**Driven hub wheel for service robots**

**Who needs it**
- Builders of indoor delivery, cleaning and inspection robots. They order a pair online to try, then hundreds.
- Wheels go out singly by parcel. A jammed wheel or a torn lead comes back at our cost.

**What it is**
- A wheel with its servo motor inside the hub. Two wheels drive and steer a robot.

**What it must do**
- Carry 30 kg (294 N) per wheel.
- Give 3 N m continuously at 270 rpm and 9 N m for starts and door sills. Top speed is 350 rpm.
- Run from the customer's 24 V three-phase driver, limited to 5 A rms continuous and 15 A rms peak, taking no more than 150 W at the continuous rating.
- Report 4096 lines per turn.
- Reverse without free play, and run quietly in a corridor.
- Work from -20 to 40 °C, to IP54.

**What it must fit**
- 5.5-inch class: 139 mm across the tread, as the robots' bodies and software expect.
- Tyre up to 42 mm wide, 120 mm along the axle without the lead, 2.2 kg.
- Held from one side by a steel plate 6 to 10 mm thick. Its only hole takes an M14 x 1.5 axle end with flats 10 mm apart.

**Shipping**
- A 0.8 m drop in its carton must break or loosen nothing inside.
- A 100 N pull on the lead must not reach its joints.

**Cost and making**
- 20,000 a year. Works cost up to 50 dollars, for a selling price near 100.
- Our works makes small electric motors.
- We can pay for only one lamination die.
- Wiring and closing are bench work, done by hand.

**Design reasoning**

**What the floor and the plate ask**

Below, z runs along the axle from the tyre's middle plane towards the robot.

- Peak traction is 9 / 0.0695 = 129 N.
- The plate holds one end only, so the load overhangs it. I add a side push of half the wheel load, 147 N at the tread, for bumps and curves.
- Continuous output is 3 × 28.3 = 85 W, which leaves 65 W for losses.

**Decisions**

1. **No gears.** A small fast motor with a gearbox would need less magnet and copper, but its teeth bring play and whine. The motor therefore drives the tread directly and must make all 9 N m itself.

2. **The magnets turn outside the stator.** Torque grows with the square of the gap's radius. The 74 mm stator, 33 mm long, needs 9 / (2π × 0.037² × 0.033) = 32 kPa of shear at the gap. An inner rotor 50 mm across would need 69 kPa. Ferrite magnets would be cheaper but give about a third of the field, so I spend money on 20 NdFeB magnets and save it on the housings.

3. **Eighteen teeth, 20 turns each.**
   - Each phase has 120 turns. With a field wave of about 1.1 T peak in the gap it gives 2 × 120 × 0.945 × 1.1 × 0.033 × 0.037 = 0.30 V s/rad.
   - That makes 1.5 × 0.30 × 7.07 = 3.2 N m at 5 A rms, and about 430 rpm without load on 24 V.
   - More turns would add torque and take away top speed.
   - At 15 A the teeth, 5.4 mm wide, begin to saturate. I estimate 9.2 N m.
   - These sums leave out heat. Magnets near 85 °C lose about 7% of their field, which would leave about 3.0 and 8.6 N m.
   - The 0.8 mm wire fills about 39% of the slot with copper, which can be wound at a bench.

4. **A steel ring behind the magnets, shrunk and pinned.**
   - The ring is 2.9 mm thick and carries half of each magnet's flux, at about 1.7 T.
   - It goes into the aluminium shell with 0.09 mm of interference. At the loose end of the tolerances, that grip is gone near 85 °C, because aluminium grows faster.
   - A 3 mm pin takes over: 9 / 0.043 = 209 N, or 30 MPa in shear. The tyre covers its hole.

5. **One bearing on each side of the load.**
   - Two 9 mm bearings side by side in the cover would put about 800 N on the inner one and let the air gap tilt.
   - I put a 6002 in the cover and a 6902 inside the stator's bore, 39 mm apart. The 6902 carries 294 × 24.5 / 39 = 185 N.
   - The side push adds 147 × 69.5 / 39 = 262 N, so 447 N at worst. That is about a tenth of its dynamic rating. The 15 mm shaft sets the bearing sizes, not the load.
   - The 6002 is fixed between a collar and a retaining ring. The 6902 floats against a wave washer.
   - The outer rings turn under the load, so they are pressed and bonded. In a hot cover the bond alone takes a side push towards the robot. The inner rings slide on by hand.

6. **A hollow axle of C45, quenched and tempered.**
   - The plate's one hole must pass the wires too, so a 7 mm bore runs right through.
   - At the plate the worst moment is 294 × 38 + 147 × 69.5 = 21.4 N m. The threaded section across the flats has a modulus of about 131 mm³, which gives 163 MPa.
   - The nut at 35 N m pulls with 35 / (0.2 × 0.014) = 12.5 kN, another 185 MPa. The sum of about 350 MPa is below a yield near 430 MPa, but it leaves out the twist from tightening and from 9 N m of drive, and the thread's notch. Strength and fatigue must be worked out with these before release; if either falls short, the axle needs a stronger steel.
   - A washer with flats rests on 41 mm² of shoulder, at about 305 MPa, so it is hardened.

7. **The stator sits on a cast carrier.** Its hub is centred by a ground 17 mm seat with 0.025 mm of press. Heat can ease that grip, so a straight knurl on the axle carries the torque. A tab on every lamination does the same between core and carrier.

8. **Angle is read at the axle's blind end.** A sensor ring round the axle would compete with bearings and leads for length. A chip on the axis needs only a 6 mm magnet in the shell, 1.8 mm away. A steel cup shields the magnet, and an aluminium bush centres it. Three Hall switches in the slot mouths give commutation at the start.

9. **The leads never cross the turning joint.**
   - The lead is potted over 39.5 mm of the axle's bore, which seals it and takes its pull.
   - The three phases, five Hall cores and two thermistor cores leave by a side window. Five cores run on to the encoder board.
   - A cable tie holds the phase leads down, and itself stays 2 mm clear of the turning cover and its bearing.
   - All ends inside the motor are crimped or soldered, since I expect the coil heads near 130 °C, too hot for plugs.

10. **The tyre is trapped as well as bonded.** It sits between two 105 mm flanges, one on the shell and one on the cover. The shell's six screw lugs key it. The crowned tread, 37.5 mm wide, keeps contact near the middle, which eases tight turns.

**How the pieces are made**

- **Shell, cover and carrier:** die-cast A380, turned at seats and joints, then drilled, tapped or slotted. A shell cut from bar would start as 1.2 kg of aluminium. At 20,000 a year the die is the cheaper way. It asks for draft, even walls of about 3 to 4 mm and rounded corners.
- **Laminations:** 0.5 mm electrical steel. The field alternates at only 58 Hz at top speed, so thinner sheet would gain little. One die cuts all 66 sheets and presses them together by pegs. In the first sheet of each core it punches holes instead, which separates the cores.
- **Axle:** turned, knurled, milled, heat-treated, then ground on its seats in one holding.
- **Flux ring:** turned from S235 tube.
- **Tyre:** natural rubber, transfer moulded with four tread segments.
- **Magnet comb and encoder holder:** moulded in PBT-GF30. The comb spaces and stops the magnets, so they are glued without a jig.
- **Flat insulation:** die-cut PET laminate of class F. The folded slot liners are bought.
- **Small metal parts:** the axle washer is stamped from C45 and hardened, the shield cup drawn from DC01, and the magnet bush turned from 6061.
- **Bought:** magnets, bearings, retaining rings, nut, screws, lead, sensors and hot-surface sign.

**Assembly and service**

1. Slide insulators and core onto the carrier, line the slots, wind, wedge and varnish.
2. Pot the lead in the bare axle. Press on the stator, then fit its retaining ring and the wave washer.
3. Tie the leads, then fit both boards, the thermistor and the crimps.
4. Shrink the shell onto its ring and pin it. Add comb, magnets, encoder magnet, 6902 and tyre.
5. Lower the stator into the rotor on a guide, because the magnets pull hard.
6. Slide on the cover with its 6002 and drive the six screws. Fit the outer retaining ring through the cover's hole, then label, hot-surface sign, washer, nut and, last, the housing of the lead's plug.

For service the last two steps run backwards. With plug housing, nut and washer off, the retaining ring and six screws out and the sealant cut, the cover comes off, and the stator lifts out.

**Check against the brief**

| Target | Verdict |
|---|---|
| 139 mm tread | Met: 139 mm |
| Tyre 42 mm, length 120 mm | Met: 37.5 and 105 mm; the lead's bend guard stands out 20 mm more |
| 2.2 kg | Estimated at 2.0 kg; to be weighed |
| 30 kg a wheel | Met for the bearings: 447 N at worst, about a tenth of the 6902's rating. Not shown for the axle until twist and notch are in its sum; the cover bearing's bond when hot, sill shocks and fatigue to be tested |
| 3 N m at 270 rpm | Missed by estimate: 3.2 N m at 5 A with cool magnets, needing about 22 V with hot coils, but hot magnets leave about 3.0 and nothing for drag; needs the longer core below, then to be tested |
| 9 N m | Estimated at 9.2 N m at 15 A with cool magnets, but missed with hot ones at about 8.6; core and magnets must grow longer and the voltage be worked out again, then to be tested |
| 350 rpm | Back-voltage 19 V of 24 V; to be tested |
| 150 W | 85 W out and 42 W in hot copper, plus iron loss; to be tested |
| 4096 lines | Not shown: the encoder chip isn't in the model yet. One must be chosen that gives 4096 lines at 350 rpm, or 24 kHz on each channel |
| No free play, quiet | No gears; noise to be tested |
| -20 to 40 °C | Coils estimated at 130 °C, insulation good for 155 °C; to be tested |
| IP54 | Sealed bearings, potted bore, sealant at the cover; to be tested |
| M14 plate mount | Met in size: 10 mm plate, washer and nut leave 10 mm of axle. The housing of the lead's plug must come off to pass nut and plate |
| Drop, 100 N pull | To be tested; potting must be one that grips silicone |
| 50 dollars | Not costed; castings, one lamination die and bought standard parts serve it |

Weak spots, all of them still open (the robot's cover and brake are still to be worked out with its builder, and the model doesn't have them):
- The shell gets hot to touch at continuous torque, near 85 °C by estimate. Aluminium burns skin at that heat, painted or not, so the shell's cap carries a hot-surface sign, 25 mm a side, and the manual demands a cover on the robot's body that keeps hands off the wheel and still lets air past it. The sign only warns. Until the cover's openings are worked out for both fingers and air, safety to touch is missed.
- Nothing holds the wheel when power is off, so on a ramp the robot could roll into someone. The lead has no core left for a brake in the hub, so a robot that meets ramps needs a spring-applied brake of its own. The manual demands it, and forbids ramps without it. Until that brake is worked out for the robot's mass and steepest ramp, safe standing on a slope is missed.
- The washer's shoulder is small, so the nut must stay at 35 N m. At 50 N m both the shoulder and the loaded thread reach the axle's yield. Builders have yet to be asked whether they can keep to that limit; if they can't, shoulder and thread need a stronger steel.

design.py (build123d, millimetres) builds the pieces and their assembly, and ends with product, the parts list, where each made piece names the folder of its shop programs. Its other words: bodies: what moves as one, the first standing still; joins: how the copies of a body hold; joints: a tree, each at 0 in the pose drawn; flexible: thin and springy; rolls: how it runs on the floor; cables: drawn only; order: each copy with the way it comes from, and how far; show: about six seconds of the product at work; stands: false if it is held, hung or bolted down; mounted: what a wall, door or bench holds; along: threaded on before the wire is fixed; part_of: the larger machine; in_place: wound, tied or threaded where it sits; carries: the load of its use; yearly: how many are made in a year; spec: the ratings, loads, sizes and flows of such a product; drives: what moves each axis; tolerances: datums, sizes and fits that matter, by piece. Part 1 of 2:

FILE: design.py
"""5.5-inch servo hub wheel for service robots: direct drive, 24 V, 3 N m, 4096-line magnetic encoder.

Every piece is drawn about the wheel's axis, z, with z = 0 in the tyre's middle plane and +z toward the axle's tip.
"""
import functools
import math

from build123d import *


# Tyre
TYRE_D = 139
TYRE_W = 37.5
CROWN_R = 41
SHOULDER_R = 3.5
PITCHES = 12
LONG_GROOVE = ((17.5, 19.3), (-5.5, 0), (-17.0, -19.3))  # three points of an arc: along the tread, across it
SHORT_GROOVE = ((-1.1, 19.3), (12.3, 0), (18.6, -6.8))
LONG_GROOVE_W = 2.1
SHORT_GROOVE_W = 1.8
GROOVE_DRAFT = 25
GROOVE_DEPTH = 1.1
GROOVE_RUN_OUT = 5  # radius on which the grooves' floor leaves the sidewall
RUN_OUT_FROM = 15.5
DIAMOND_TIP = (4.9, 10.3)  # where a long and a short groove cross
TREAD_BASE = 55.5  # radius at which the diamonds' ribbing is sketched
SIPES = 14
SIPES_AT = 3.7
SIPE_PITCH = 1.1
SIPE_W = 0.5
SIPE_DEPTH = 0.25
SEAM_ANGLE = -11  # where the revolved faces start: between two diamonds

# Cover
FLANGE_D = 105
FLANGE_Z = 19
FLANGE_T = 4
FLANGE_EDGE_R = 0.8
JOINT_Z = FLANGE_Z - FLANGE_T
DRUM_ROOT_D = 84
DRUM_ROOT_R = 0.6
DRUM_TOP_D = 77.5
DRUM_Z = 31
DRUM_EDGE_R = 2
COVER_HOLE_D = 22
COVER_WALL = 3
COVER_LIP = 2
SPIGOT_L = 2.5
SPIGOT_PLAY = 0.03
SPIGOT_BORE = 80
COVER_BOSS_D = 38
RIBS = 6
RIB_T = 2
RIB_H = 2.5
RIB_ROOT_R = 0.8
SCREWS = 6
SCREW_CIRCLE = 92.5
SCREW_D, SCREW_PITCH, SCREW_L, SCREW_HEAD_D, SCREW_RIM = 4, 0.7, 12, 8, 0.3  # DIN 7991
SCREW_HOLE_D = 4.5
LABEL = (30, 10, 0.1)
LABEL_R = 1.5
LABEL_AT = (25.5, -1)

# Bearings: bore, outside, width, shoulder of the inner ring, bore of the outer ring, ball
COVER_BEARING = (15, 32, 9, 20.4, 27, 4.8)  # 6002-2RS, clearance C3
SHELL_BEARING = (15, 28, 7, 19.2, 24, 4)  # 6902-2RS, clearance C3
COVER_BEARING_Z = DRUM_Z - COVER_LIP - COVER_BEARING[2]
SHELL_BEARING_Z = -18
OUTER_RING_PRESS = 0.015  # between ISO 286 M7 and N7: the outer rings turn under their load
JOURNAL_PLAY = 0.012  # ISO 286 g5: the inner rings stand still under it, and slide on by hand
WAVE_WASHER = (15.3, 19.2, 0.25)  # bore, outside, strip; 25 N as fitted
WAVE_GAP = 1

# Motor: 18 teeth, 20 poles
TEETH = 18
POLES = 20
STATOR_D = 74
STATOR_BORE = 42
SHEET_T = 0.5
SHEETS = 66
STACK_L = SHEETS * SHEET_T
STACK_TOP = 11.5
STACK_FOOT = STACK_TOP - STACK_L
STACK_MID = STACK_TOP - STACK_L / 2
TOOTH_W = 5.4
SLOT_FLOOR = 24.3
SLOT_ROOF = 34.8
SLOT_MOUTH = 2.2
SLOT_CORNER_R = 0.4
HALL_MOUTH = 4.3
HALL_ANGLES = (-60, 0, 60)  # each in a slot between two phases: 120 electrical degrees apart, 30 from the voltages' zeros
TAB_W, TAB_H = 3, 0.7
INTERLOCK_R, INTERLOCK_D, INTERLOCK_H = 31, 2, 0.25  # a half-sheared peg on every third tooth
INTERLOCK_PRESS = 0.02
INSULATOR_T = 1
INSULATOR_D = 73
LINER_T = 0.2
LINER_L = STACK_L + 2 * INSULATOR_T
WEDGE_W, WEDGE_T = 6, 0.5
COIL_FROM, COIL_TO = 24.8, 33.75
COIL_HEAD = 3
COIL_GAP = 0.3
COIL_TOP = STACK_TOP + INSULATOR_T + COIL_HEAD
WIRE_D = 0.8
PHASE_TEETH = (-50, -30, -10, 130, 150, 170)  # two groups of three coils, 20 turns each, the middle ones reversed
AIR_GAP = 0.5
MAGNET_T = 2.5
MAGNET_ARC = 16
MAGNET_BOND = 0.1  # the film of toughened adhesive behind a magnet
GLUE = 0.03
RING_BORE = STATOR_D + 2 * (AIR_GAP + MAGNET_T + MAGNET_BOND)
RING_D = 86
RING_L = STACK_L + 1
RING_Z = STACK_MID - RING_L / 2
RING_PRESS = 0.09  # the shell is shrunk on at 150 C
RING_PIN = (3, 6)  # ISO 2338; it carries the torque when a hot shell eases its grip
RING_PIN_R, RING_PIN_ANGLE = 41.2, 90  # its inner end: between two lugs, behind the middle of a magnet
COMB_BORE, COMB_D = 76, 79.9
COMB_TOOTH = (1.7, 1.2, 10)  # deep, wide and high; one stands in each gap between the magnets
COMB_DRAFT = 0.6

# Rotor shell
SHELL_WALL = 3
RIM_D = 94  # the tyre's seat, at the mouth
RIM_DRAFT = 1
RIM_ROOT_R = 0.8
LUG_D = 7.4
TAP_DEPTH, TAP_DRILL_DEPTH, TAP_DRILL_D = 9, 11.5, 3.3
FLOOR_Z = -30
FAR_DRUM_D = 92
CAP_D = 35
CAP_Z = -35.5
HEAT_SIGN = (25, 1.5, 0.1)  # side, corner radius and thickness of the triangle on the cap's flat
SHELL_BOSS_D = 33.5
SHELL_SEAT_D = SHELL_BEARING[1] - OUTER_RING_PRESS
ENCODER_ROOM_D = 24
FLOOR_RIB_H = 1.5
CAST_R = 1
CORE_DRAFT = 2.5

# Stator carrier
CARRIER_SEAT_D = STATOR_BORE - 2 * GLUE  # the core slides on and is bonded; a hot carrier grows tight in it
CARRIER_INSIDE_D = 35.6
CARRIER_FLANGE_D, CARRIER_FLANGE_T = 47, 1.5
TAB_GROOVE_R = 0.5
HUB_D, HUB_DRAFT = 25, 3.5
HUB_Z = (-8.9, 10)
WEB_Z = (-1, 2)
WEB_HOLES, WEB_HOLE_D, WEB_HOLE_CIRCLE = 6, 3, 30.4

# Axle
TIP_Z = 69.5
SHOULDER_Z = 35
THREAD_D, THREAD_PITCH = 14, 1.5
THREAD_END_Z = 37.5
TIP_CHAMFER = 1.8
FLATS = 10  # their ends make most of the shoulder: 41 mm2, 310 MPa with the nut at 35 N m
MOUTH_D = 8
MOUTH_L = 14
BORE_D, FUNNEL = 7, 1  # right through, with a countersink at the blind end
COLLAR_D = 20
SEAT_D = 17
SEAT_PRESS = 0.025
KNURL_Z = (1, 9)  # a straight knurl, 0.15 proud, that cuts into the carrier's hub and carries the torque
STEP_Z = -9
JOURNAL_D = COVER_BEARING[0] - JOURNAL_PLAY
JOURNAL_END_Z = -19
PILOT_D = 11.5
AXLE_END_Z = -21.5
WINDOW_D, WINDOW_Z = 7.8, 15
GROMMET_BORE, GROMMET_L, GROMMET_FLANGE = 6.8, 7.5, (9.2, 0.8)  # it reaches past the edge between window and bore
CLIP_GROOVE_D, CLIP_GROOVE_W, CLIP_T = 14.3, 1.1, 1  # DIN 471 for a 15 mm shaft
CLIP_D = 19.2  # its lugs point inward, so that it passes the cover's hole when spread
CLIP_Z = COVER_BEARING_Z + COVER_BEARING[2]
LEAD_IN = 0.5
WASHER = (14.2, 22, 3)  # bore, outside, thickness
WASHER_FLATS = FLATS + 0.2
NUT_AF, NUT_H, NUT_FLANGE_D, NUT_FLANGE_T, NUT_FACE_H = 19, 11.5, 25, 1.3, 1
NUT_Z = SHOULDER_Z + WASHER[2]
GUARD_WIRE = 0.7
LEAD_D = 6.4
SHEATH_Z = (23, TIP_Z - 7)

# Encoder
HOLDER_D = 14.75  # it passes through the shell's bearing
HOLDER_DRAFT = 0.6
ENCODER_BOARD_D = 12.8
ENCODER_BOARD_Z = -24.5  # its back; the chip faces the other way
BOARD_T = 1
BOARD_PLAY = 0.1
WIRE_HOLE_D = 0.7
ENCODER_HOLE_R, ENCODER_HOLE_STEP = 4.9, 21  # five holes on an arc
ENCODER_MAGNET = (6, 2.5)
ENCODER_MAGNET_Z = -28.5  # its face, 1.8 from the chip
CUP_D, CUP_H, CUP_T, CUP_R = 14, 4.8, 0.8, 1.6
CUP_Z = ENCODER_MAGNET_Z - CUP_H
NEST_D, NEST_Z = CUP_D + 0.1, ENCODER_MAGNET_Z - 0.5

# Hall board and winding joints
HALL_BOARD_R = (21.5, 38.2)
BOARD_LINER_T = 0.5
HALL_BOARD_Z = COIL_TOP + BOARD_LINER_T
HALL_BOARD_ARC = 140
HALL_R = 36
HALL_BODY = (1.5, 4, 3)  # TO-92S
HALL_LEG, HALL_LEG_PITCH, HALL_HOLE_D = 0.4, 1.27, 0.75
HALL_WIRE_X, HALL_WIRE_PITCH = 23.2, 2.2  # five holes, inside the ring of coils
THERMISTOR_ANGLE = 90
CRIMP = (10, 4.4, 3)
CRIMP_R = 30.5
CRIMP_ANGLES = (-90, 110, 230)  # U, V, W
STAR_ANGLE = 130
TAIL_D, TAIL_LANES = 1.2, (23.6, 22.3)  # a winding's end in its glass-braid sleeve
LEAD_Z, LANE_Z = 16.1, 15.2  # the phase leads under the tie, and on their way round
TIE_W, TIE_T, TIE_HEAD = 1.8, 0.8, 3.2
PHASE_LEAD_D, SIGNAL_WIRE_D, SIGNAL_PITCH = 1.7, 0.7, 0.73
BEND_Z = WINDOW_Z + 5.7  # where the leads in the bore start to turn into the window

ROTOR_ANGLE = 7
TREAD_ANGLE = 18
AXLE_ANGLE = 36
NUT_ANGLE = 32
LABEL_ANGLE = -131.5

BASE = (Align.CENTER, Align.CENTER, Align.MIN)
TOP = (Align.CENTER, Align.CENTER, Align.MAX)


def tan(degrees):
    return math.tan(math.radians(degrees))


def polar(r, angle):
    return r * math.cos(math.radians(angle)), r * math.sin(math.radians(angle))


def outline(corners, plane=Plane.XZ):
    """A closed sketch through (r, z) corners; a third figure rounds that corner."""
    with BuildSketch(plane) as sketch:
        with BuildLine():
            Polyline([c[:2] for c in corners], close=True)
        make_face()
        for c in corners:
            if len(c) > 2:
                fillet(sketch.vertices().sort_by_distance((c[0], c[1], 0))[0], c[2])
    return sketch.sketch


def band(bore, outside, z0, z1, edge=0.0):
    """The section of a ring, its four edges chamfered."""
    with BuildSketch(Plane.XZ) as sketch:
        with Locations(((bore + outside) / 4, (z0 + z1) / 2)):
            Rectangle((outside - bore) / 2, z1 - z0)
        if edge:
            chamfer(sketch.vertices(), edge)
    return sketch.sketch


def rim_radius(z):
    return RIM_D / 2 + (JOINT_Z - z) * tan(RIM_DRAFT)


@functools.cache
def lugs(stock=0.0):
    """The shell's six screw lugs, which also key the tyre."""
    with BuildPart() as part:
        with Locations((0, 0, -JOINT_Z)), PolarLocations(SCREW_CIRCLE / 2, SCREWS):
            Cone(LUG_D / 2 + 2 * JOINT_Z * tan(RIM_DRAFT), LUG_D / 2 - stock * tan(RIM_DRAFT), 2 * JOINT_Z + stock, align=BASE)
    return part.part


def crown(depth, width, shoulder):
    """The tyre's section from inside the rim out to depth under the tread."""
    inner, r = RING_D / 2, CROWN_R - depth
    edge = TYRE_D / 2 - depth - r + math.sqrt(r**2 - (width / 2) ** 2)
    with BuildSketch(Plane.XZ) as sketch:
        with BuildLine():
            ThreePointArc((edge, -width / 2), (TYRE_D / 2 - depth, 0), (edge, width / 2))
            Polyline((edge, width / 2), (inner, width / 2), (inner, -width / 2), (edge, -width / 2))
        make_face()
        fillet(sketch.vertices().group_by(Axis.X)[-1], shoulder)
    return sketch.sketch


def on_crown(t, w):
    """The place on the tread at t along a pitch and w across it; past RUN_OUT_FROM it rolls off with the shoulder."""
    r = TYRE_D / 2 - CROWN_R + math.sqrt(CROWN_R**2 - w**2) - max(abs(w) - RUN_OUT_FROM, 0) ** 2 / (2 * SHOULDER_R)
    return math.sqrt(r**2 - t**2), t, w


def groove(points, width, overrun):
    """A groove with drafted walls, lofted along the crown; it overruns the tread and the groove's floor."""
    stations = [k / 16 for k in range(17)]
    path = Edge.make_spline([on_crown(p.X, p.Y) for p in Edge.make_three_point_arc(*points).positions(stations)])
    wall = [(width / 2 + h * tan(GROOVE_DRAFT), h) for h in (-GROOVE_DEPTH - overrun, 2 * GROOVE_DEPTH + overrun)]
    with BuildPart() as part:
        for u in stations:
            at = path @ u
            up = Vector(at.X, at.Y, 0).normalized()
            across = up.cross(path % u)
            with BuildSketch(Plane(at, x_dir=across, z_dir=across.cross(up))):
                Polygon(*wall, *[(-x, h) for x, h in wall[::-1]], align=None)
        loft()
    return part.part


def groove_pitch():
    """The four grooves of one pitch."""
    with BuildPart() as part:
        for k, (points, width, side) in enumerate((*kind, side) for kind in ((SHORT_GROOVE, SHORT_GROOVE_W), (LONG_GROOVE, LONG_GROOVE_W)) for side in (1, -1)):
            add(groove([(t, side * w) for t, w in points], width, 0.3 + 0.15 * k))
    return part.part


def sipe_pitch():
    """The fine ribbing of one diamond."""
    foot, head = LONG_GROOVE[1], SHORT_GROOVE[1]
    with BuildPart() as part:
        with BuildSketch(Plane.YZ.offset(TREAD_BASE)):
            with Locations((SIPES_AT, 0)), GridLocations(SIPE_PITCH, 0, SIPES, 1):
                Rectangle(SIPE_W, TYRE_W)
            Polygon(foot, (DIAMOND_TIP[0], -DIAMOND_TIP[1]), head, DIAMOND_TIP, align=None, mode=Mode.INTERSECT)
        extrude(amount=20, dir=(1, 0, 0))
    return part.part


def sector(section, arc):
    """A section revolved through arc, evenly about +x."""
    with BuildPart() as part:
        revolve(section.rotate(Axis.Z, -arc / 2), Axis.Z, arc)
    return part.part


def tread_pattern(pitch, depth):
    """What a pattern, repeated round the tyre, takes out of the tread down to depth."""
    with BuildPart() as part:
        with PolarLocations(0, PITCHES):
            add(pitch)
        revolve(crown(depth, TYRE_W + 1, GROOVE_RUN_OUT).rotate(Axis.Z, SEAM_ANGLE), Axis.Z, mode=Mode.SUBTRACT)
    return part.part


def tyre_seat():
    """The section of what the tyre lies on: the rim between two flanges."""
    r = FLANGE_D / 2 + 0.05
    return outline([(0, -TYRE_W), (r, -TYRE_W), (r, -JOINT_Z), (rim_radius(-JOINT_Z), -JOINT_Z, RIM_ROOT_R), (rim_radius(JOINT_Z), JOINT_Z), (r, JOINT_Z), (r, TYRE_W), (0, TYRE_W)])


@functools.cache
def make_tyre():
    grooves, sipes = tread_pattern(groove_pitch(), GROOVE_DEPTH), tread_pattern(sipe_pitch(), SIPE_DEPTH)
    with BuildPart() as part:
        revolve(crown(0, TYRE_W, SHOULDER_R).rotate(Axis.Z, SEAM_ANGLE), Axis.Z)
        add(grooves, mode=Mode.SUBTRACT)
        add(sipes, mode=Mode.SUBTRACT)
        revolve(tyre_seat(), Axis.Z, mode=Mode.SUBTRACT)
        add(lugs(), rotation=(0, 0, ROTOR_ANGLE - TREAD_ANGLE), mode=Mode.SUBTRACT)
    return part.part


def ribs(r0, r1, wall, height):
    """Six drafted ribs with rounded roots from r0 to r1, which stand height off the level wall."""
    up, foot = math.copysign(1, height), RIB_T / 2 + abs(height) * tan(8)
    half = [(foot + 1, wall - up / 2), (foot + 1, wall - up / 20), (foot, wall - up / 20, RIB_ROOT_R), (RIB_T / 2, wall + height)]
    section = outline([*half, *[(-c[0], *c[1:]) for c in half[::-1]]], Plane.YZ.offset(r0))
    with BuildPart() as part:
        extrude(section, amount=r1 - r0, dir=(1, 0, 0))
    return [Rot(0, 0, (k + 0.5) * 360 / RIBS) * part.part for k in range(RIBS)]


def cover_skin():
    """The cover's faces that stay as cast: outside from the flange's edge to the hole, inside from the boss to the spigot."""
    roof = DRUM_Z - COVER_WALL
    boss = COVER_BOSS_D / 2
    outside = [(FLANGE_D / 2 - FLANGE_T * tan(3), FLANGE_Z, FLANGE_EDGE_R), (DRUM_ROOT_D / 2, FLANGE_Z, DRUM_ROOT_R), (DRUM_TOP_D / 2, DRUM_Z, DRUM_EDGE_R)]
    inside = [(boss, COVER_BEARING_Z, CAST_R), (boss + (roof - COVER_BEARING_Z) * tan(4), roof, CAST_R), (DRUM_TOP_D / 2 - COVER_WALL + 0.3, roof, CAST_R), (SPIGOT_BORE / 2 - 0.6, FLANGE_Z - 2.5, 3)]
    return outside, inside


@functools.cache
def make_cover():
    outside, inside = cover_skin()
    seat, hole, spigot = (COVER_BEARING[1] - OUTER_RING_PRESS) / 2, COVER_HOLE_D / 2, (RING_D - SPIGOT_PLAY) / 2
    foot, relief = JOINT_Z - SPIGOT_L, COVER_BEARING[4] / 2 + 0.3
    with BuildPart() as part:
        revolve(outline([
            (FLANGE_D / 2, JOINT_Z), *outside,
            (hole, DRUM_Z), (hole, CLIP_Z + 0.3), (relief, CLIP_Z + 0.3), (relief, CLIP_Z), (seat, CLIP_Z),
            (seat, COVER_BEARING_Z + LEAD_IN), (seat + LEAD_IN, COVER_BEARING_Z), *inside,
            (SPIGOT_BORE / 2, foot), (spigot - LEAD_IN, foot), (spigot, foot + LEAD_IN), (spigot, JOINT_Z)]), Axis.Z)
        add(cover_ribs())
        with Locations((0, 0, FLANGE_Z)), PolarLocations(SCREW_CIRCLE / 2, SCREWS):
            CounterSinkHole(SCREW_HOLE_D / 2, SCREW_HEAD_D / 2, FLANGE_T, 90)
    return part.part


def cover_ribs():
    return ribs(COVER_BOSS_D / 2 - 1, DRUM_TOP_D / 2 - 1, DRUM_Z - COVER_WALL, -RIB_H)


def shell_skin():
    """The shell's faces that stay as cast: outside from the axis to the flange, the floor, and the encoder's room."""
    face, boss, room = FLOOR_Z - SHELL_WALL, SHELL_BOSS_D / 2, ENCODER_ROOM_D / 2
    top, ledge, nest = SHELL_BEARING_Z + SHELL_BEARING[2], CAP_Z + SHELL_WALL + 0.5, CUP_D / 2 + 2.5
    outside = [(0, CAP_Z), (CAP_D / 2 - 2.5, CAP_Z, 2), (CAP_D / 2, face, 1.5), (FAR_DRUM_D / 2 - 2.5, face, 3), (FAR_DRUM_D / 2, -FLANGE_Z, CAST_R)]
    floor = [(RING_BORE / 2 + 0.4, FLOOR_Z, CAST_R), (boss + (top - FLOOR_Z) * tan(CORE_DRAFT), FLOOR_Z, CAST_R), (boss, top, CAST_R)]
    inside = [(room - 0.5, ledge, 0.8), (nest + 0.3, ledge, 0.8), (nest, NEST_Z, 0.8)]
    return outside, floor, inside


def shell_ribs():
    return ribs(SHELL_BOSS_D / 2 - 1, RING_BORE / 2 + 1.5, FLOOR_Z, FLOOR_RIB_H)


def pin_hole(z):
    """The cross pin's hole through rim and flux ring, drilled and reamed after shrinking."""
    with BuildPart() as part:
        with Locations(Rot(0, 0, RING_PIN_ANGLE) * Pos(STATOR_D / 2, 0, z)):
            Cylinder(RING_PIN[0] / 2, (FLANGE_D - STATOR_D) / 2, rotation=(0, 90, 0), align=BASE)
    return part.part


@functools.cache
def make_rotor_shell():
    outside, floor, inside = shell_skin()
    bore, seat, nest = RING_D / 2, SHELL_SEAT_D / 2, NEST_D / 2
    top, shoulder = SHELL_BEARING_Z + SHELL_BEARING[2], SHELL_BEARING_Z
    with BuildPart() as part:
        revolve(outline([
            *outside, (FLANGE_D / 2 - LEAD_IN, -FLANGE_Z), (FLANGE_D / 2, LEAD_IN - FLANGE_Z), (FLANGE_D / 2, -JOINT_Z),
            (rim_radius(-JOINT_Z), -JOINT_Z, RIM_ROOT_R), (rim_radius(JOINT_Z), JOINT_Z), (bore - 1, JOINT_Z), (bore - 1, RING_Z),
            (RING_BORE / 2 + 0.7, RING_Z), *floor,
            (seat + LEAD_IN, top), (seat, top - LEAD_IN), (seat, shoulder), (ENCODER_ROOM_D / 2 + 0.2, shoulder), *inside,
            (nest + LEAD_IN, NEST_Z), (nest, NEST_Z - LEAD_IN), (nest, CUP_Z), (0, CUP_Z)]), Axis.Z)
        add(lugs())
        add(shell_ribs())
        revolve(outline([(bore - 3, RING_Z), (bore, RING_Z), (bore, JOINT_Z - LEAD_IN), (bore + LEAD_IN, JOINT_Z), (bore - 3, JOINT_Z)]), Axis.Z, mode=Mode.SUBTRACT)
        with Locations((0, 0, JOINT_Z)), PolarLocations(SCREW_CIRCLE / 2, SCREWS):
            Hole(SCREW_D / 2, TAP_DEPTH)
            Hole(TAP_DRILL_D / 2, TAP_DRILL_DEPTH)
        add(pin_hole(STACK_MID), mode=Mode.SUBTRACT)
    return part.part


@functools.cache
def make_flux_ring():
    with BuildPart() as part:
        revolve(band(RING_BORE, RING_D + RING_PRESS, 0, RING_L, LEAD_IN), Axis.Z)
        add(pin_hole(RING_L / 2), mode=Mode.SUBTRACT)
    return part.part


@functools.cache
def make_rotor_magnet():
    with BuildPart() as part:
        add(sector(band(STATOR_D + 2 * AIR_GAP, RING_BORE - 2 * MAGNET_BOND, 0, RING_L), MAGNET_ARC))
    return part.part


COMB_H = RING_Z - FLOOR_Z - FLOOR_RIB_H


@functools.cache
def make_magnet_comb():
    """It stands on the shell's ribs; the magnets stop on its ring, between its teeth."""
    inner, outer, lean = COMB_BORE / 2, COMB_D / 2, COMB_H * tan(COMB_DRAFT)
    depth, width, height = COMB_TOOTH
    with BuildPart() as part:
        revolve(outline([(inner, 0), (inner + lean, -COMB_H, 0.4), (outer - lean, -COMB_H, 0.4), (outer, 0)]), Axis.Z)
        with BuildSketch():
            with PolarLocations((inner + outer) / 2, POLES, start_angle=180 / POLES):
                Rectangle(depth, width)
        extrude(amount=height, taper=COMB_DRAFT)
        chamfer(part.edges().group_by(Axis.Z)[-1], 0.3)
    return part.part


def slot_side(r):
    """Half the width of a slot at r along its middle line."""
    return r * tan(180 / TEETH) - TOOTH_W / 2 / math.cos(math.pi / TEETH)


def slot_corners(mouth):
    half = [(SLOT_FLOOR, slot_side(SLOT_FLOOR), SLOT_CORNER_R), (SLOT_ROOF, slot_side(SLOT_ROOF), 0.3), (SLOT_ROOF, mouth / 2, 0.3), (STATOR_D / 2 + 1, mouth / 2)]
    return [*[(c[0], -c[1], *c[2:]) for c in half], *half[::-1]]


SLOT_ANGLES = [k * 360 // TEETH - 180 for k in range(TEETH)]


def stator_section(outside, bore, mouths):
    with BuildSketch() as sketch:
        Circle(outside / 2)
        Circle(bore / 2, mode=Mode.SUBTRACT)
        with Locations((-bore / 2, 0)):
            RectangleRounded(2 * TAB_H, TAB_W, 0.3)
        add([Rot(0, 0, a) * outline(slot_corners(m), Plane.XY) for a, m in zip(SLOT_ANGLES, mouths)], mode=Mode.SUBTRACT)
    return sketch.sketch


LAMINATION_MOUTHS = [HALL_MOUTH if a in HALL_ANGLES else SLOT_MOUTH for a in SLOT_ANGLES]
INSULATOR_BORE = STATOR_BORE + 0.2
INTERLOCKS = [polar(INTERLOCK_R, a + 180 / TEETH) for a in SLOT_ANGLES[::3]]


@functools.cache
def make_lamination():
    """The die presses its pegs into the pits of the sheet before it."""
    section = stator_section(STATOR_D, STATOR_BORE, LAMINATION_MOUTHS)
    with BuildPart() as part:
        extrude(section, amount=SHEET_T, dir=(0, 0, 1))
        with Locations([(x, y, SHEET_T) for x, y in INTERLOCKS]):
            Cylinder((INTERLOCK_D + INTERLOCK_PRESS) / 2, INTERLOCK_H, align=BASE)
        with Locations(INTERLOCKS):
            Cylinder(INTERLOCK_D / 2, INTERLOCK_H, align=BASE, mode=Mode.SUBTRACT)
    return part.part


@functools.cache
def make_end_lamination():
    """The first sheet of a core has holes in place of pegs, which parts it from the core before."""
    section = stator_section(STATOR_D, STATOR_BORE, LAMINATION_MOUTHS)
    with BuildPart() as part:
        extrude(section, amount=SHEET_T, dir=(0, 0, 1))
        with Locations(INTERLOCKS):
            Hole(INTERLOCK_D / 2)
    return part.part


@functools.cache
def make_end_insulator():
    section = stator_section(INSULATOR_D, INSULATOR_BORE, [HALL_MOUTH] * TEETH)
    with BuildPart() as part:
        extrude(section, amount=INSULATOR_T, dir=(0, 0, 1))
    return part.part


LINER_END = SLOT_ROOF - WEDGE_T - 0.05


@functools.cache
def make_slot_liner():
    lean = math.radians(180 / TEETH)
    tip = (LINER_END, slot_side(LINER_END))
    half = [(SLOT_FLOOR, slot_side(SLOT_FLOOR), SLOT_CORNER_R), tip, (tip[0] + LINER_T * math.sin(lean), tip[1] - LINER_T * math.cos(lean)),
            (SLOT_FLOOR + LINER_T, slot_side(SLOT_FLOOR + LINER_T) - LINER_T / math.cos(lean), SLOT_CORNER_R - LINER_T)]
    section = outline([*half, *[(c[0], -c[1], *c[2:]) for c in half[::-1]]], Plane.XY)
    with BuildPart() as part:
        extrude(section, amount=LINER_L, dir=(0, 0, 1))
    return part.part


@functools.cache
def make_slot_wedge():
    with BuildPart() as part:
        with BuildSketch():
            RectangleRounded(LINER_L, WEDGE_W, 1)
        extrude(amount=WEDGE_T)
    return part.part


@functools.cache
def make_phase_winding():  # each coil is drawn as the bundle of its turns
    with BuildPart() as coil:
        for r in (COIL_FROM, COIL_TO):
            with BuildSketch(Plane.YZ.offset(r)):
                RectangleRounded(2 * r * tan(180 / TEETH) - COIL_GAP, LINER_L + 2 * COIL_HEAD, COIL_HEAD - 0.5)
        loft(ruled=True)
        Box(STATOR_D, TOOTH_W + 2 * LINER_T, LINER_L, mode=Mode.SUBTRACT)
    low = -LINER_L / 2 - COIL_HEAD / 2
    with BuildPart() as part:
        with Locations([Rot(0, 0, a) for a in PHASE_TEETH]):
            add(coil.part)
        for a, b in zip(PHASE_TEETH, PHASE_TEETH[1:]):  # the wire runs on from coil to coil
            if b - a == 360 / TEETH:
                with Locations(Rot(0, 0, (a + b) / 2) * Pos(COIL_FROM + 2, 0, low)):
                    Cylinder(WIRE_D / 2, 4, rotation=(90, 0, 0))
            else:
                r = COIL_FROM - 1.2
                with BuildLine() as path:
                    Spline([(*polar(COIL_FROM + 1, a), low + 0.8), *[(*polar(r, a + 8 + (b - a - 16) * k / 8), low + 0.8 - 0.2 * k) for k in range(9)], (*polar(COIL_FROM + 1, b), low - 0.8)])
                with BuildSketch(Plane(path.line @ 0, z_dir=path.line % 0)):
                    Circle(WIRE_D / 2)
                sweep()
    return part.part


CARRIER_Z = (STACK_FOOT - INSULATOR_T, STACK_TOP + INSULATOR_T + CARRIER_FLANGE_T)
TAB_GROOVE_W, TAB_GROOVE_FLOOR = TAB_W + 0.2, STATOR_BORE / 2 - TAB_H - 0.1


def carrier_skin():
    """The carrier's two hollows, which stay as cast: from the hub to the rim above the web, from the rim to the hub below."""
    hub, rim = HUB_D / 2, CARRIER_INSIDE_D / 2
    above = [(hub - (HUB_Z[1] - WEB_Z[1]) * tan(HUB_DRAFT), HUB_Z[1]), (hub, WEB_Z[1], CAST_R), (rim, WEB_Z[1], CAST_R), (rim + (CARRIER_Z[1] - WEB_Z[1]) * tan(3), CARRIER_Z[1])]
    below = [(rim + (WEB_Z[0] - CARRIER_Z[0]) * tan(2.2) - 0.3, CARRIER_Z[0]), (rim - 0.3, WEB_Z[0], CAST_R), (hub, WEB_Z[0], CAST_R), (hub - (WEB_Z[0] - HUB_Z[0]) * tan(HUB_DRAFT), HUB_Z[0])]
    return above, below


def web_holes():
    with BuildPart() as part:
        with Locations((0, 0, WEB_Z[0] - 1)), PolarLocations(WEB_HOLE_CIRCLE / 2, WEB_HOLES, start_angle=30):
            Cone(WEB_HOLE_D / 2 - 0.3, WEB_HOLE_D / 2 + 0.3, WEB_Z[1] - WEB_Z[0] + 2, align=BASE)
    return part.part


@functools.cache
def make_stator_carrier():
    above, below = carrier_skin()
    bore, seat, flange = SEAT_D / 2, CARRIER_SEAT_D / 2, CARRIER_FLANGE_D / 2
    foot, top = CARRIER_Z
    with BuildPart() as part:
        revolve(outline([
            (bore, HUB_Z[0]), (bore, HUB_Z[1] - LEAD_IN), (bore + LEAD_IN, HUB_Z[1]), *above,
            (flange, top), (flange, top - CARRIER_FLANGE_T), (seat, top - CARRIER_FLANGE_T), (seat, foot + 1), (seat - LEAD_IN, foot), *below]), Axis.Z)
        add(web_holes(), mode=Mode.SUBTRACT)
        with BuildSketch():
            with Locations((-TAB_GROOVE_FLOOR, 0)):
                RectangleRounded(flange, TAB_GROOVE_W, TAB_GROOVE_R, align=(Align.MAX, Align.CENTER))
        extrude(amount=STACK_L, both=True, mode=Mode.SUBTRACT)
    return part.part


def axle_steps(stock=0.0):
    """The axle's outline from the collar to the tip and from the collar to the blind end, with stock on the ground seats."""
    journal, seat, pilot = JOURNAL_D / 2 + stock, (SEAT_D + SEAT_PRESS) / 2 + stock, PILOT_D / 2 + stock
    collar, thread = COLLAR_D / 2, THREAD_D / 2
    front = [(collar, COVER_BEARING_Z - 0.3), (collar - 0.3, COVER_BEARING_Z), (journal, COVER_BEARING_Z), (journal, SHOULDER_Z - 0.3), (journal - 0.1, SHOULDER_Z),
             (thread, SHOULDER_Z), (thread, TIP_Z - TIP_CHAMFER), (thread - TIP_CHAMFER, TIP_Z)]
    back = [(collar, HUB_Z[1]), (seat, HUB_Z[1]), (seat, STEP_Z + LEAD_IN), (seat - LEAD_IN, STEP_Z), (journal, STEP_Z), (journal, JOURNAL_END_Z + LEAD_IN), (journal - LEAD_IN, JOURNAL_END_Z),
            (pilot, JOURNAL_END_Z), (pilot, AXLE_END_Z + 0.3), (pilot - 0.3, AXLE_END_Z)]
    return front, back


@functools.cache
def make_axle():
    front, back = axle_steps()
    bore, mouth, window = BORE_D / 2, MOUTH_D / 2, WINDOW_D / 2
    inside = [(mouth + 0.3, TIP_Z), (mouth, TIP_Z - 0.3), (mouth, TIP_Z - MOUTH_L), (bore, TIP_Z - MOUTH_L - (mouth - bore) / tan(70)),
              (bore, AXLE_END_Z + FUNNEL), (bore + FUNNEL, AXLE_END_Z)]
    with BuildPart() as part:
        revolve(outline([*back[::-1], *front, *inside]), Axis.Z)
        for z in (CLIP_Z, STEP_Z - CLIP_GROOVE_W):
            revolve(band(CLIP_GROOVE_D, COLLAR_D, z, z + CLIP_GROOVE_W), Axis.Z, mode=Mode.SUBTRACT)
        with Locations((0, 0, SHOULDER_Z)), PolarLocations(FLATS / 2, 2):
            Box(THREAD_D, THREAD_D, TIP_Z, align=(Align.MIN, Align.CENTER, Align.MIN), mode=Mode.SUBTRACT)
        revolve(outline([(-window / tan(70), WINDOW_Z), (0, WINDOW_Z + window), (COLLAR_D, WINDOW_Z + window), (COLLAR_D, WINDOW_Z)]),  # window for the leads
                Axis((0, 0, WINDOW_Z), (1, 0, 0)), mode=Mode.SUBTRACT)
    return part.part


HOLDER_NOSE_Z = ENCODER_BOARD_Z - BOARD_T


@functools.cache
def make_encoder_holder():
    """A sleeve on the axle's pilot, with a pocket that centres the board."""
    outer, bore, pocket = HOLDER_D / 2, PILOT_D / 2 + GLUE, (ENCODER_BOARD_D + BOARD_PLAY) / 2
    nose = outer - (JOURNAL_END_Z - HOLDER_NOSE_Z) * tan(HOLDER_DRAFT)
    with BuildPart() as part:
        revolve(outline([(outer, JOURNAL_END_Z), (nose, HOLDER_NOSE_Z, 0.3), (pocket, HOLDER_NOSE_Z, 0.3), (pocket, ENCODER_BOARD_Z),
                         (bore - (AXLE_END_Z - ENCODER_BOARD_Z) * tan(HOLDER_DRAFT), ENCODER_BOARD_Z), (bore, AXLE_END_Z), (bore, JOURNAL_END_Z - 0.3), (bore + 0.3, JOURNAL_END_Z)]), Axis.Z)
    return part.part


ENCODER_HOLES = [polar(ENCODER_HOLE_R, k * ENCODER_HOLE_STEP - 90) for k in range(-2, 3)]  # B, A, 5 V, ground, calibration
HALL_WIRE_HOLES = [(HALL_WIRE_X, k * HALL_WIRE_PITCH) for k in range(2, -3, -1)]  # Hall W, 5 V, Hall V, Hall U, ground


@functools.cache
def make_encoder_board():
    with BuildPart() as part:
        Cylinder(ENCODER_BOARD_D / 2, BOARD_T, align=BASE)
        with Locations(ENCODER_HOLES):
            Hole(WIRE_HOLE_D / 2)
    return part.part


@functools.cache
def make_hall_board():
    with BuildPart() as part:
        add(sector(band(2 * HALL_BOARD_R[0], 2 * HALL_BOARD_R[1], 0, BOARD_T), HALL_BOARD_ARC))
        with Locations([Rot(0, 0, a) * Pos(HALL_R, 0) for a in HALL_ANGLES]), GridLocations(0, HALL_LEG_PITCH, 1, 3):
            Hole(HALL_HOLE_D / 2)
        with Locations(HALL_WIRE_HOLES):
            Hole(WIRE_HOLE_D / 2)
    return part.part


@functools.cache
def make_board_liner():
    """It keeps the Hall board's copper off the coil heads."""
    with BuildPart() as part:
        add(sector(band(2 * COIL_FROM, 2 * SLOT_ROOF, 0, BOARD_LINER_T), HALL_BOARD_ARC))
    return part.part


@functools.cache
def make_shield_cup():
    r = CUP_D / 2
    with BuildPart() as part:
        revolve(outline([(0, 0), (r, 0, CUP_R + CUP_T), (r, CUP_H), (r - CUP_T, CUP_H), (r - CUP_T, CUP_T, CUP_R), (0, CUP_T)]), Axis.Z)
    return part.part


BUSH_D = CUP_D - 2 * CUP_T - 2 * GLUE
BUSH_H = CUP_H - CUP_T
BUSH_BORE = ENCODER_MAGNET[0] + 0.1
BUSH_CHAMFER = 1.2


@functools.cache
def make_magnet_bush():
    r, seat = BUSH_D / 2, BUSH_H - ENCODER_MAGNET[1]
    with BuildPart() as part:
        revolve(outline([(0, 0), (r - BUSH_CHAMFER, 0), (r, BUSH_CHAMFER), (r, BUSH_H), (BUSH_BORE / 2, BUSH_H), (BUSH_BORE / 2, seat), (0, seat)]), Axis.Z)
    return part.part


@functools.cache
def make_axle_washer():
    with BuildPart() as part:
        Cylinder(WASHER[1] / 2, WASHER[2], align=BASE)
        with BuildSketch():  # keyed on the axle's flats
            Circle(WASHER[0] / 2)
            Rectangle(WASHER_FLATS, WASHER[1], mode=Mode.INTERSECT)
        extrude(amount=WASHER[2], mode=Mode.SUBTRACT)
    return part.part


@functools.cache
def make_label():
    with BuildPart() as part:
        with BuildSketch():
            RectangleRounded(LABEL[0], LABEL[1], LABEL_R)
        extrude(amount=LABEL[2])
    return part.part


# Bought parts


def make_inner_ring(bearing):
    bore, outside, width, shoulder, race, ball = bearing
    with BuildPart() as part:
        revolve(band(bore, shoulder, 0, width, 0.3), Axis.Z)
        with Locations((0, 0, width / 2)):  # the raceway
            Torus((shoulder + race) / 4, ball / 2 + 0.1, mode=Mode.SUBTRACT)
    return part.part


def make_outer_ring(bearing):
    """With its two rubber seals, and the path of its balls."""
    bore, outside, width, shoulder, race, ball = bearing
    with BuildPart() as part:
        revolve(band(race, outside, 0, width, 0.3), Axis.Z)
        revolve(band(shoulder + 0.2, race + 1, 0.3, width - 0.3), Axis.Z)
        with Locations((0, 0, width / 2)):
            Torus((shoulder + race) / 4, ball / 2)
    return part.part


def make_cover_screw():
    head, tip = (SCREW_HEAD_D - SCREW_D) / 2, SCREW_RIM - SCREW_L
    with BuildPart() as part:
        revolve(outline([(0, SCREW_RIM), (SCREW_HEAD_D / 2, SCREW_RIM), (SCREW_HEAD_D / 2, 0), (SCREW_D / 2, -head), (SCREW_D / 2, tip + 0.4), (SCREW_D / 2 - 0.4, tip), (0, tip)]), Axis.Z)
        with BuildSketch(Plane.XY.offset(SCREW_RIM)):  # ISO 10664 recess T20
            Circle(3.95 / 2)
            with PolarLocations(2.15, 6, start_angle=30):
                Circle(0.75, mode=Mode.SUBTRACT)
        extrude(amount=-1.5, mode=Mode.SUBTRACT)
    return part.part


def make_ring_pin():
    with BuildPart() as part:
        Cylinder(RING_PIN[0] / 2, RING_PIN[1], align=BASE)
        chamfer(part.edges().filter_by(GeomType.CIRCLE), 0.3)
    return part.part


def make_axle_nut():  # the serrations under its flange are drawn as a plain raised face
    r, corner, flange, rim = THREAD_D / 2, NUT_AF / math.sqrt(3), NUT_FLANGE_D / 2, NUT_FACE_H + NUT_FLANGE_T
    with BuildPart() as part:
        with BuildSketch(Plane.XY.offset(NUT_FACE_H)):
            RegularPolygon(corner, 6)
        extrude(amount=NUT_H - NUT_FACE_H)
        revolve(outline([(NUT_AF / 2 - 0.2, NUT_H), (corner + 1, NUT_H), (corner + 1, NUT_H - 1.6)]), Axis.Z, mode=Mode.SUBTRACT)
        revolve(outline([(0, 0), (WASHER[1] / 2, 0), (flange, NUT_FACE_H, 0.4), (flange, rim, 0.6), (NUT_AF / 2 - 0.5, rim + 1.7), (0, rim + 1.7)]), Axis.Z)
        revolve(outline([(0, 0), (r + 0.4, 0), (r, 0.4), (r, NUT_H - 0.4), (r + 0.4, NUT_H), (0, NUT_H)]), Axis.Z, mode=Mode.SUBTRACT)
    return part.part


def make_grommet():
    flange, lip = GROMMET_FLANGE
    with BuildPart() as part:
        revolve(outline([(GROMMET_BORE / 2, -GROMMET_L, 0.3), (WINDOW_D / 2 - GLUE, -GROMMET_L), (WINDOW_D / 2 - GLUE, 0), (flange / 2, 0), (flange / 2, lip, 0.3), (GROMMET_BORE / 2, lip, 0.5)]), Axis.Z)
    return part.part


def make_cable_tie():
    """Through two holes of the carrier's web and over the leads, which it holds clear of the turning cover."""
    span, under, over = 360 / WEB_HOLES, WEB_Z[0] - TIE_T, LEAD_Z + PHASE_LEAD_D / 2
    with BuildPart() as part:
        for z in (under, over):
            add(sector(band(WEB_HOLE_CIRCLE - TIE_W, WEB_HOLE_CIRCLE + TIE_W, z, z + TIE_T), span))
        with Locations((0, 0, under)), PolarLocations(WEB_HOLE_CIRCLE / 2, 2, start_angle=-span / 2, angular_range=2 * span):
            Box(TIE_W + 0.1, TIE_T, over + TIE_T - under, align=BASE)
        with Locations(Rot(0, 0, span / 2) * Pos(WEB_HOLE_CIRCLE / 2, 0, HUB_Z[1])):
            Box(TIE_HEAD, TIE_HEAD, TIE_HEAD)
    return part.part


def make_retaining_ring():  # the reliefs beside its lugs are left off
    with BuildPart() as part:
        with BuildSketch():
            Circle(CLIP_D / 2)
            Circle(CLIP_GROOVE_D / 2, mode=Mode.SUBTRACT)
            with PolarLocations((CLIP_D + CLIP_GROOVE_D) / 4, 2, start_angle=166, angular_range=56):
                Circle(0.65, mode=Mode.SUBTRACT)
            Rectangle(CLIP_D, 1.4, align=(Align.MAX, Align.CENTER), mode=Mode.SUBTRACT)
        extrude(amount=CLIP_T)
    return part.part


def make_wave_washer():  # three waves, 1.5 mm high when free
    bore, outside, strip = WAVE_WASHER
    rise = (WAVE_GAP - strip) / 2
    with BuildPart() as part:
        rails = [Edge.make_spline([(*polar(d / 2, a), z + rise * (1 + math.cos(math.radians(3 * a)))) for a in range(0, 360, 10)], periodic=True) for d, z in ((bore, 0), (outside, 0), (outside, strip), (bore, strip))]
        add(Solid(Shell([Face.make_surface_from_curves(a, b) for a, b in zip(rails, rails[1:] + rails[:1])])))
    return part.part


def make_encoder_magnet():
    with BuildPart() as part:
        Cylinder(ENCODER_MAGNET[0] / 2, ENCODER_MAGNET[1], align=BASE)
        chamfer(part.edges().filter_by(GeomType.CIRCLE), 0.2)
    return part.part


def make_hall_switch():
    with BuildPart() as part:
        Box(*HALL_BODY, align=TOP)
        with GridLocations(0, HALL_LEG_PITCH, 1, 3):
            Box(HALL_LEG, HALL_LEG, HALL_BOARD_Z - STACK_TOP + BOARD_T + 0.6, align=BASE)
    return part.part


def make_thermistor():
    with BuildPart() as part:
        Box(3, 4.5, 1.6, align=BASE)
        fillet(part.edges().group_by(Axis.Z)[1:][0] + part.edges().group_by(Axis.Z)[2], 0.6)
    return part.part


def make_crimp():
    with BuildPart() as part:
        Box(*CRIMP, align=BASE)
        fillet(part.edges().filter_by(Axis.X), 1)
    return part.part


def make_lead_guard():  # its close-wound turns are drawn as rings
    outer = MOUTH_D / 2 - GLUE
    middle, turns = outer - GUARD_WIRE / 2, round(MOUTH_L / GUARD_WIRE)
    with BuildSketch(Plane.XZ) as section:
        with BuildLine():
            for k in range(turns):
                ThreePointArc((middle - 0.1, -k * GUARD_WIRE), (outer - GUARD_WIRE, -(k + 0.5) * GUARD_WIRE), (middle - 0.1, -(k + 1) * GUARD_WIRE))
            Polyline((middle - 0.1, -MOUTH_L), (outer, -MOUTH_L), (outer, 0), (middle - 0.1, 0))
        make_face()
    with BuildPart() as part:
        revolve(section.sketch, Axis.Z)
    return part.part


def make_motor_lead():  # the length of sheath that is potted in the axle
    with BuildPart() as part:
        with Locations((0, 0, SHEATH_Z[0])):
            Cylinder(LEAD_D / 2, SHEATH_Z[1] - SHEATH_Z[0], align=BASE)
    return part.part


def make_heat_sign():
    side, corner, thickness = HEAT_SIGN
    section = outline([(*polar(side / math.sqrt(3), a), corner) for a in (-30, 90, 210)], Plane.XY)
    with BuildPart() as part:
        extrude(section, amount=thickness, dir=(0, 0, 1))
    return part.part


WHEEL = Location(Plane(origin=(0, 0, TYRE_D / 2), x_dir=(0, -1, 0), z_dir=(-1, 0, 0)))
ROTOR = WHEEL * Rot(0, 0, ROTOR_ANGLE)
STATOR = WHEEL * Rot(0, 0, AXLE_ANGLE)
ON_HOLDER = Pos(0, 0, ENCODER_BOARD_Z) * Rot(180, 0, 90)


def lead(d, finish, *points):
    """A lead on the stator, through (place, direction) pairs in the stator's frame."""
    turn = Location((0, 0, 0), STATOR.orientation)
    return {"d": d, "finish": finish, "through": [["stator", list((STATOR * Pos(*p)).position), list((turn * Pos(*way)).position.normalized())] for p, way in points]}


def around(r, angle, z, way):
    return (*polar(r, angle), z), (*polar(way, angle + 90), 0)


def outward(r, angle, z):
    return (*polar(r, angle), z), (*polar(1, angle), 0)


def down(x, y, z):
    return (x, y, z), (0, 0, -1)


def through_window(x, y, z):
    """From the sheath's end down the axle's bore, and out of its window at z."""
    return down(x, y, SHEATH_Z[0]), down(x, y, BEND_Z), ((x + BEND_Z - z, y, z), (1, 0, 0)), ((COLLAR_D / 2, y, z), (1, 0, 0))


def phase_lead(finish, y, at_tie, heading, lane, crimp):
    """Out of the window, under the tie at the angle at_tie, round the carrier by the (radius, angle) pairs of its lane, and into its crimp."""
    under_tie = (*polar(WEB_HOLE_CIRCLE / 2, at_tie), LEAD_Z), (*polar(1, heading), 0)
    return lead(PHASE_LEAD_D, finish, *through_window(0.2, y, LANE_Z + 0.2), under_tie, *[around(r, a, LANE_Z, math.copysign(1, a)) for r, a in lane],
                outward(CRIMP_R - CRIMP[0] / 2, crimp, COIL_TOP + CRIMP[2] / 2))


def tail(coil, crimp, r):
    """A winding's end, from the inside of its coil round the carrier's flange to a crimp."""
    way, z = math.copysign(1, crimp - coil), COIL_TOP - 0.8
    run = [around(r, a, z, way) for a in range(round(coil + 11 * way), round(crimp - 12 * way), round(15 * way))]
    start = (*polar(COIL_FROM, coil), z), (*polar(1, coil + 130 * way), 0)
    end = (*polar(CRIMP_R - CRIMP[0] / 2, crimp - 2.5 * way), COIL_TOP + 1), (*polar(1, crimp + 40 * way), 0.3)
    return lead(TAIL_D, "white plastic", start, *run, end)


def encoder_wire(k, finish):
    """Straight down the bore, with a bow of slack in it, and into hole k of the board."""
    hole = (ON_HOLDER * Pos(*ENCODER_HOLES[k])).position
    y = math.copysign(abs(k - 2) * SIGNAL_PITCH, hole.Y)
    return lead(SIGNAL_WIRE_D, finish, down(-2.2, y, SHEATH_Z[0]), down(-2.2, y, HUB_Z[1]), down(2.2, y, 2), down(-2.2, y, -6), down(2.2, y, -13),
                down(hole.X / 2, hole.Y / 2, AXLE_END_Z + 2), down(*hole))


def signal_wire(k, finish, *points):
    """Core k of the seven that leave the window side by side, under the phase leads."""
    return lead(SIGNAL_WIRE_D, finish, *through_window(-1.2, (3 - k) * SIGNAL_PITCH, WINDOW_Z - 1.1), *points)


def hall_wire(k, finish):
    """Over the carrier's rim, and from below into hole k of the board."""
    (x, y), z = HALL_WIRE_HOLES[k], CARRIER_Z[1] + 0.4
    return signal_wire(k + 2, finish, ((CARRIER_INSIDE_D / 2, 0.7 * y - 0.4, z), (1, y / 12, 0)), ((x - 2.2, y, z), (1, 0, 0)), ((x, y, z + 2.2), (0, 0, 1)))


def thermistor_wire(k):
    """Round the hollow of the carrier, and up over its rim to the thermistor."""
    r, side = CARRIER_INSIDE_D / 2 - 1.1 + k * SIGNAL_PITCH, 0.5 - k
    return signal_wire(k, "white plastic", around(r, 30, WINDOW_Z - 1.6, 1), around(r, 50, WINDOW_Z - 1.6, 1), around(r - 0.8, 72, LEAD_Z, 1),
                       outward(CARRIER_INSIDE_D / 2 + 3, THERMISTOR_ANGLE + 2 * side, COIL_TOP + 1.3), outward(CRIMP_R - 1.5, THERMISTOR_ANGLE + 2 * side, COIL_TOP + 0.8))


def copies(name, count):
    return [f"{name}-{k + 1}" for k in range(count)]


def put(names, way, travel):
    return {"put": [names] if isinstance(names, str) else names, "from": way, "travel": travel}

if __name__ == "__main__":
    magnet, screw, clip = make_rotor_magnet(), make_cover_screw(), make_retaining_ring()
    switch, crimp = make_hall_switch(), make_crimp()
    assembly = Compound(children=[
        STATOR * make_axle(),  # Axle-1
        STATOR * Pos(COLLAR_D / 2, 0, WINDOW_Z) * Rot(0, 90, 0) * make_grommet(),  # Grommet-1
        STATOR * make_stator_carrier(),  # Stator carrier-1
        STATOR * make_cable_tie(),  # Cable tie-1
        *[STATOR * Pos(0, 0, z) * make_end_insulator() for z in (STACK_TOP, STACK_FOOT - INSULATOR_T)],  # End insulator
        STATOR * Pos(0, 0, STACK_TOP - SHEET_T) * make_end_lamination(),  # End lamination-1
        *[STATOR * Pos(0, 0, STACK_TOP - (k + 1) * SHEET_T) * make_lamination() for k in range(1, SHEETS)],  # Stator lamination
        *[STATOR * Rot(0, 0, a) * Pos(0, 0, STACK_FOOT - INSULATOR_T) * make_slot_liner() for a in SLOT_ANGLES],  # Slot liner
        *[STATOR * Rot(0, 0, a) * Pos(SLOT_ROOF - WEDGE_T, 0, STACK_MID) * Rot(0, 90, 0) * make_slot_wedge() for a in SLOT_ANGLES],  # Slot wedge
        *[STATOR * Rot(0, 0, a) * Pos(0, 0, STACK_MID) * make_phase_winding() for a in (0, 120, 240)],  # Stator winding
        *[STATOR * Rot(0, 0, a) * Pos(CRIMP_R, 0, COIL_TOP) * crimp for a in (*CRIMP_ANGLES, STAR_ANGLE)],  # Crimp splice
        STATOR * Pos(0, 0, COIL_TOP) * make_board_liner(),  # Board liner-1
        STATOR * Pos(0, 0, HALL_BOARD_Z) * make_hall_board(),  # Hall board-1
        *[STATOR * Rot(0, 0, a) * Pos(HALL_R, 0, STACK_TOP) * switch for a in HALL_ANGLES],  # Hall switch
        STATOR * Rot(0, 0, THERMISTOR_ANGLE) * Pos(CRIMP_R, 0, COIL_TOP) * make_thermistor(),  # Thermistor-1
        STATOR * Pos(0, 0, TIP_Z) * make_lead_guard(),  # Lead guard-1
        STATOR * make_motor_lead(),  # Motor lead-1
        STATOR * make_encoder_holder(),  # Encoder holder-1
        STATOR * ON_HOLDER * make_encoder_board(),  # Encoder board-1
        WHEEL * Pos(0, 0, SHELL_BEARING_Z) * make_inner_ring(SHELL_BEARING),  # Shell bearing inner ring-1
        WHEEL * Pos(0, 0, COVER_BEARING_Z) * make_inner_ring(COVER_BEARING),  # Cover bearing inner ring-1
        *[WHEEL * Pos(0, 0, z) * clip for z in (CLIP_Z, STEP_Z - CLIP_T)],  # Retaining ring
        WHEEL * Pos(0, 0, STEP_Z - CLIP_T - WAVE_GAP) * make_wave_washer(),  # Wave washer-1
        STATOR * Pos(0, 0, SHOULDER_Z) * make_axle_washer(),  # Axle washer-1
        WHEEL * Pos(0, 0, NUT_Z) * Rot(0, 0, NUT_ANGLE) * make_axle_nut(),  # Axle nut-1
        ROTOR * make_rotor_shell(),  # Rotor shell-1
        WHEEL * Rot(0, 0, TREAD_ANGLE) * make_tyre(),  # Tyre-1
        ROTOR * Pos(0, 0, RING_Z) * make_flux_ring(),  # Rotor flux ring-1
        ROTOR * Rot(0, 0, RING_PIN_ANGLE) * Pos(RING_PIN_R, 0, STACK_MID) * Rot(0, 90, 0) * make_ring_pin(),  # Ring pin-1
        ROTOR * Pos(0, 0, RING_Z) * make_magnet_comb(),  # Magnet comb-1
        *[ROTOR * Rot(0, 0, k * 360 / POLES) * Pos(0, 0, RING_Z) * magnet for k in range(0, POLES, 2)],  # Rotor magnet north
        *[ROTOR * Rot(0, 0, k * 360 / POLES) * Pos(0, 0, RING_Z) * magnet for k in range(1, POLES, 2)],  # Rotor magnet south
        ROTOR * Pos(0, 0, CUP_Z) * make_shield_cup(),  # Shield cup-1
        ROTOR * Pos(0, 0, CUP_Z + CUP_T) * make_magnet_bush(),  # Magnet bush-1
        ROTOR * Pos(0, 0, ENCODER_MAGNET_Z - ENCODER_MAGNET[1]) * make_encoder_magnet(),  # Encoder magnet-1
        ROTOR * Pos(0, 0, SHELL_BEARING_Z) * make_outer_ring(SHELL_BEARING),  # Shell bearing outer ring-1
        ROTOR * Pos(0, 0, COVER_BEARING_Z) * make_outer_ring(COVER_BEARING),  # Cover bearing outer ring-1
        ROTOR * make_cover(),  # Cover-1
        *[ROTOR * Rot(0, 0, k * 360 / SCREWS) * Pos(SCREW_CIRCLE / 2, 0, FLANGE_Z) * screw for k in range(SCREWS)],  # Cover screw
        WHEEL * Rot(0, 0, LABEL_ANGLE) * Pos(*LABEL_AT, DRUM_Z) * Rot(0, 0, 90) * make_label(),  # Label-1
        ROTOR * Pos(0, 0, CAP_Z) * Rot(0, 180, 0) * make_heat_sign(),  # Heat sign-1
    ])

TIP, BLIND = [-1, 0, 0], [1, 0, 0]
LAMINATIONS, WINDINGS = ["End lamination-1", *copies("Stator lamination", SHEETS - 1)], copies("Stator winding", 3)
LINERS, WEDGES, SWITCHES = copies("Slot liner", TEETH), copies("Slot wedge", TEETH), copies("Hall switch", 3)
MAGNETS = copies("Rotor magnet north", POLES // 2) + copies("Rotor magnet south", POLES // 2)
COVER_SCREWS, CRIMPS = copies("Cover screw", SCREWS), copies("Crimp splice", 4)


def winding_at(angle):
    return next(name for k, name in enumerate(WINDINGS) if any((angle - 120 * k - a) % 360 == 0 for a in PHASE_TEETH))


def tapped(male, d, pitch, start, end):
    return {"male": male, "d": d, "pitch": pitch, "from": start, "to": end}


product = {
    "name": "5.5-inch hub servo motor wheel for a service robot",
    "yearly": 20000,
    "part_of": "indoor service robot",
    "stands": False,
    "mounted": ["Axle-1"],
    "pieces": {
        "Tyre": {"folder": "tyre", "material": "rubber NR", "finish": "black rubber"},
        "Cover": {"folder": "cover", "material": "aluminium A380", "finish": "#bdbcc2 paint"},
        "Rotor shell": {"folder": "rotor_shell", "material": "aluminium A380", "finish": "#bdbcc2 paint",
                        "threads": [tapped(False, SCREW_D, SCREW_PITCH, [*polar(SCREW_CIRCLE / 2, k * 360 / SCREWS), JOINT_Z], [*polar(SCREW_CIRCLE / 2, k * 360 / SCREWS), JOINT_Z - TAP_DEPTH]) for k in range(SCREWS)]},
        "Rotor flux ring": {"folder": "flux_ring", "material": "mild steel S235", "finish": "steel"},
        "Axle": {"folder": "axle", "material": "steel C45", "finish": "blackened steel", "threads": [tapped(True, THREAD_D, THREAD_PITCH, [0, 0, TIP_Z], [0, 0, THREAD_END_Z])]},
        "Axle washer": {"folder": "axle_washer", "material": "steel C45", "finish": "zinc steel"},
        "Stator carrier": {"folder": "stator_carrier", "material": "aluminium A380", "finish": "aluminium"},
        "Stator lamination": {"folder": "lamination", "material": "electrical steel M400-50A", "finish": "steel"},
        "End lamination": {"folder": "end_lamination", "material": "electrical steel M400-50A", "finish": "steel"},
        "End insulator": {"folder": "end_insulator", "material": "PET", "finish": "#d9cf8a plastic"},
        "Slot wedge": {"folder": "slot_wedge", "material": "PET", "finish": "white plastic"},
        "Board liner": {"folder": "board_liner", "material": "PET", "finish": "#d9cf8a plastic"},
        "Magnet comb": {"folder": "magnet_comb", "material": "PBT-GF30", "finish": "black plastic"},
        "Encoder holder": {"folder": "encoder_holder", "material": "PBT-GF30", "finish": "black plastic"},
        "Encoder board": {"folder": "encoder_board", "material": "FR4", "finish": "green plastic"},
        "Hall board": {"folder": "hall_board", "material": "FR4", "finish": "green plastic"},
        "Shield cup": {"folder": "shield_cup", "material": "steel DC01", "finish": "zinc steel"},
        "Magnet bush": {"folder": "magnet_bush", "material": "aluminium 6061-T6", "finish": "aluminium"},
        "Label": {"folder": "label", "material": "PET", "finish": "white plastic"},
        "Stator winding": {"bought": "enamelled copper wire 0.8 mm, class F, 11.3 m, wound as six motor coils of 20 turns, 0.39 ohm", "material": "copper", "finish": "copper", "grams": 53},
        "Slot liner": {"bought": "DMD slot insulation 0.2 mm, class F, 35 long, creased to a U", "material": "PET", "finish": "white plastic", "grams": 0.2},
        "Rotor magnet north": {"bought": "NdFeB arc magnet N38SH R40 x R37.5 x 34, 16 degrees, north inside", "material": "NdFeB", "finish": "nickel", "grams": 6.9},
        "Rotor magnet south": {"bought": "NdFeB arc magnet N38SH R40 x R37.5 x 34, 16 degrees, south inside", "material": "NdFeB", "finish": "nickel", "grams": 6.9},
        "Encoder magnet": {"bought": "MAGNET 6x2.5"},  # a grade for 150 C, magnetised across its diameter
        # Both bearings are sealed on both sides (2RS) and have C3 clearance; balls and seals are drawn as part of the outer ring
        "Cover bearing inner ring": {"bought": "BEARING 6002"},
        "Cover bearing outer ring": {"bought": "BEARING 6002", "finish": "black rubber"},
        "Shell bearing inner ring": {"bought": "BEARING 6902"},
        "Shell bearing outer ring": {"bought": "BEARING 6902"},
        "Wave washer": {"bought": "wave spring washer 15.3 x 19.2 x 0.25, 1.5 mm free, for a 15 mm shaft", "material": "spring steel", "finish": "blackened steel", "grams": 0.2, "flexible": True},
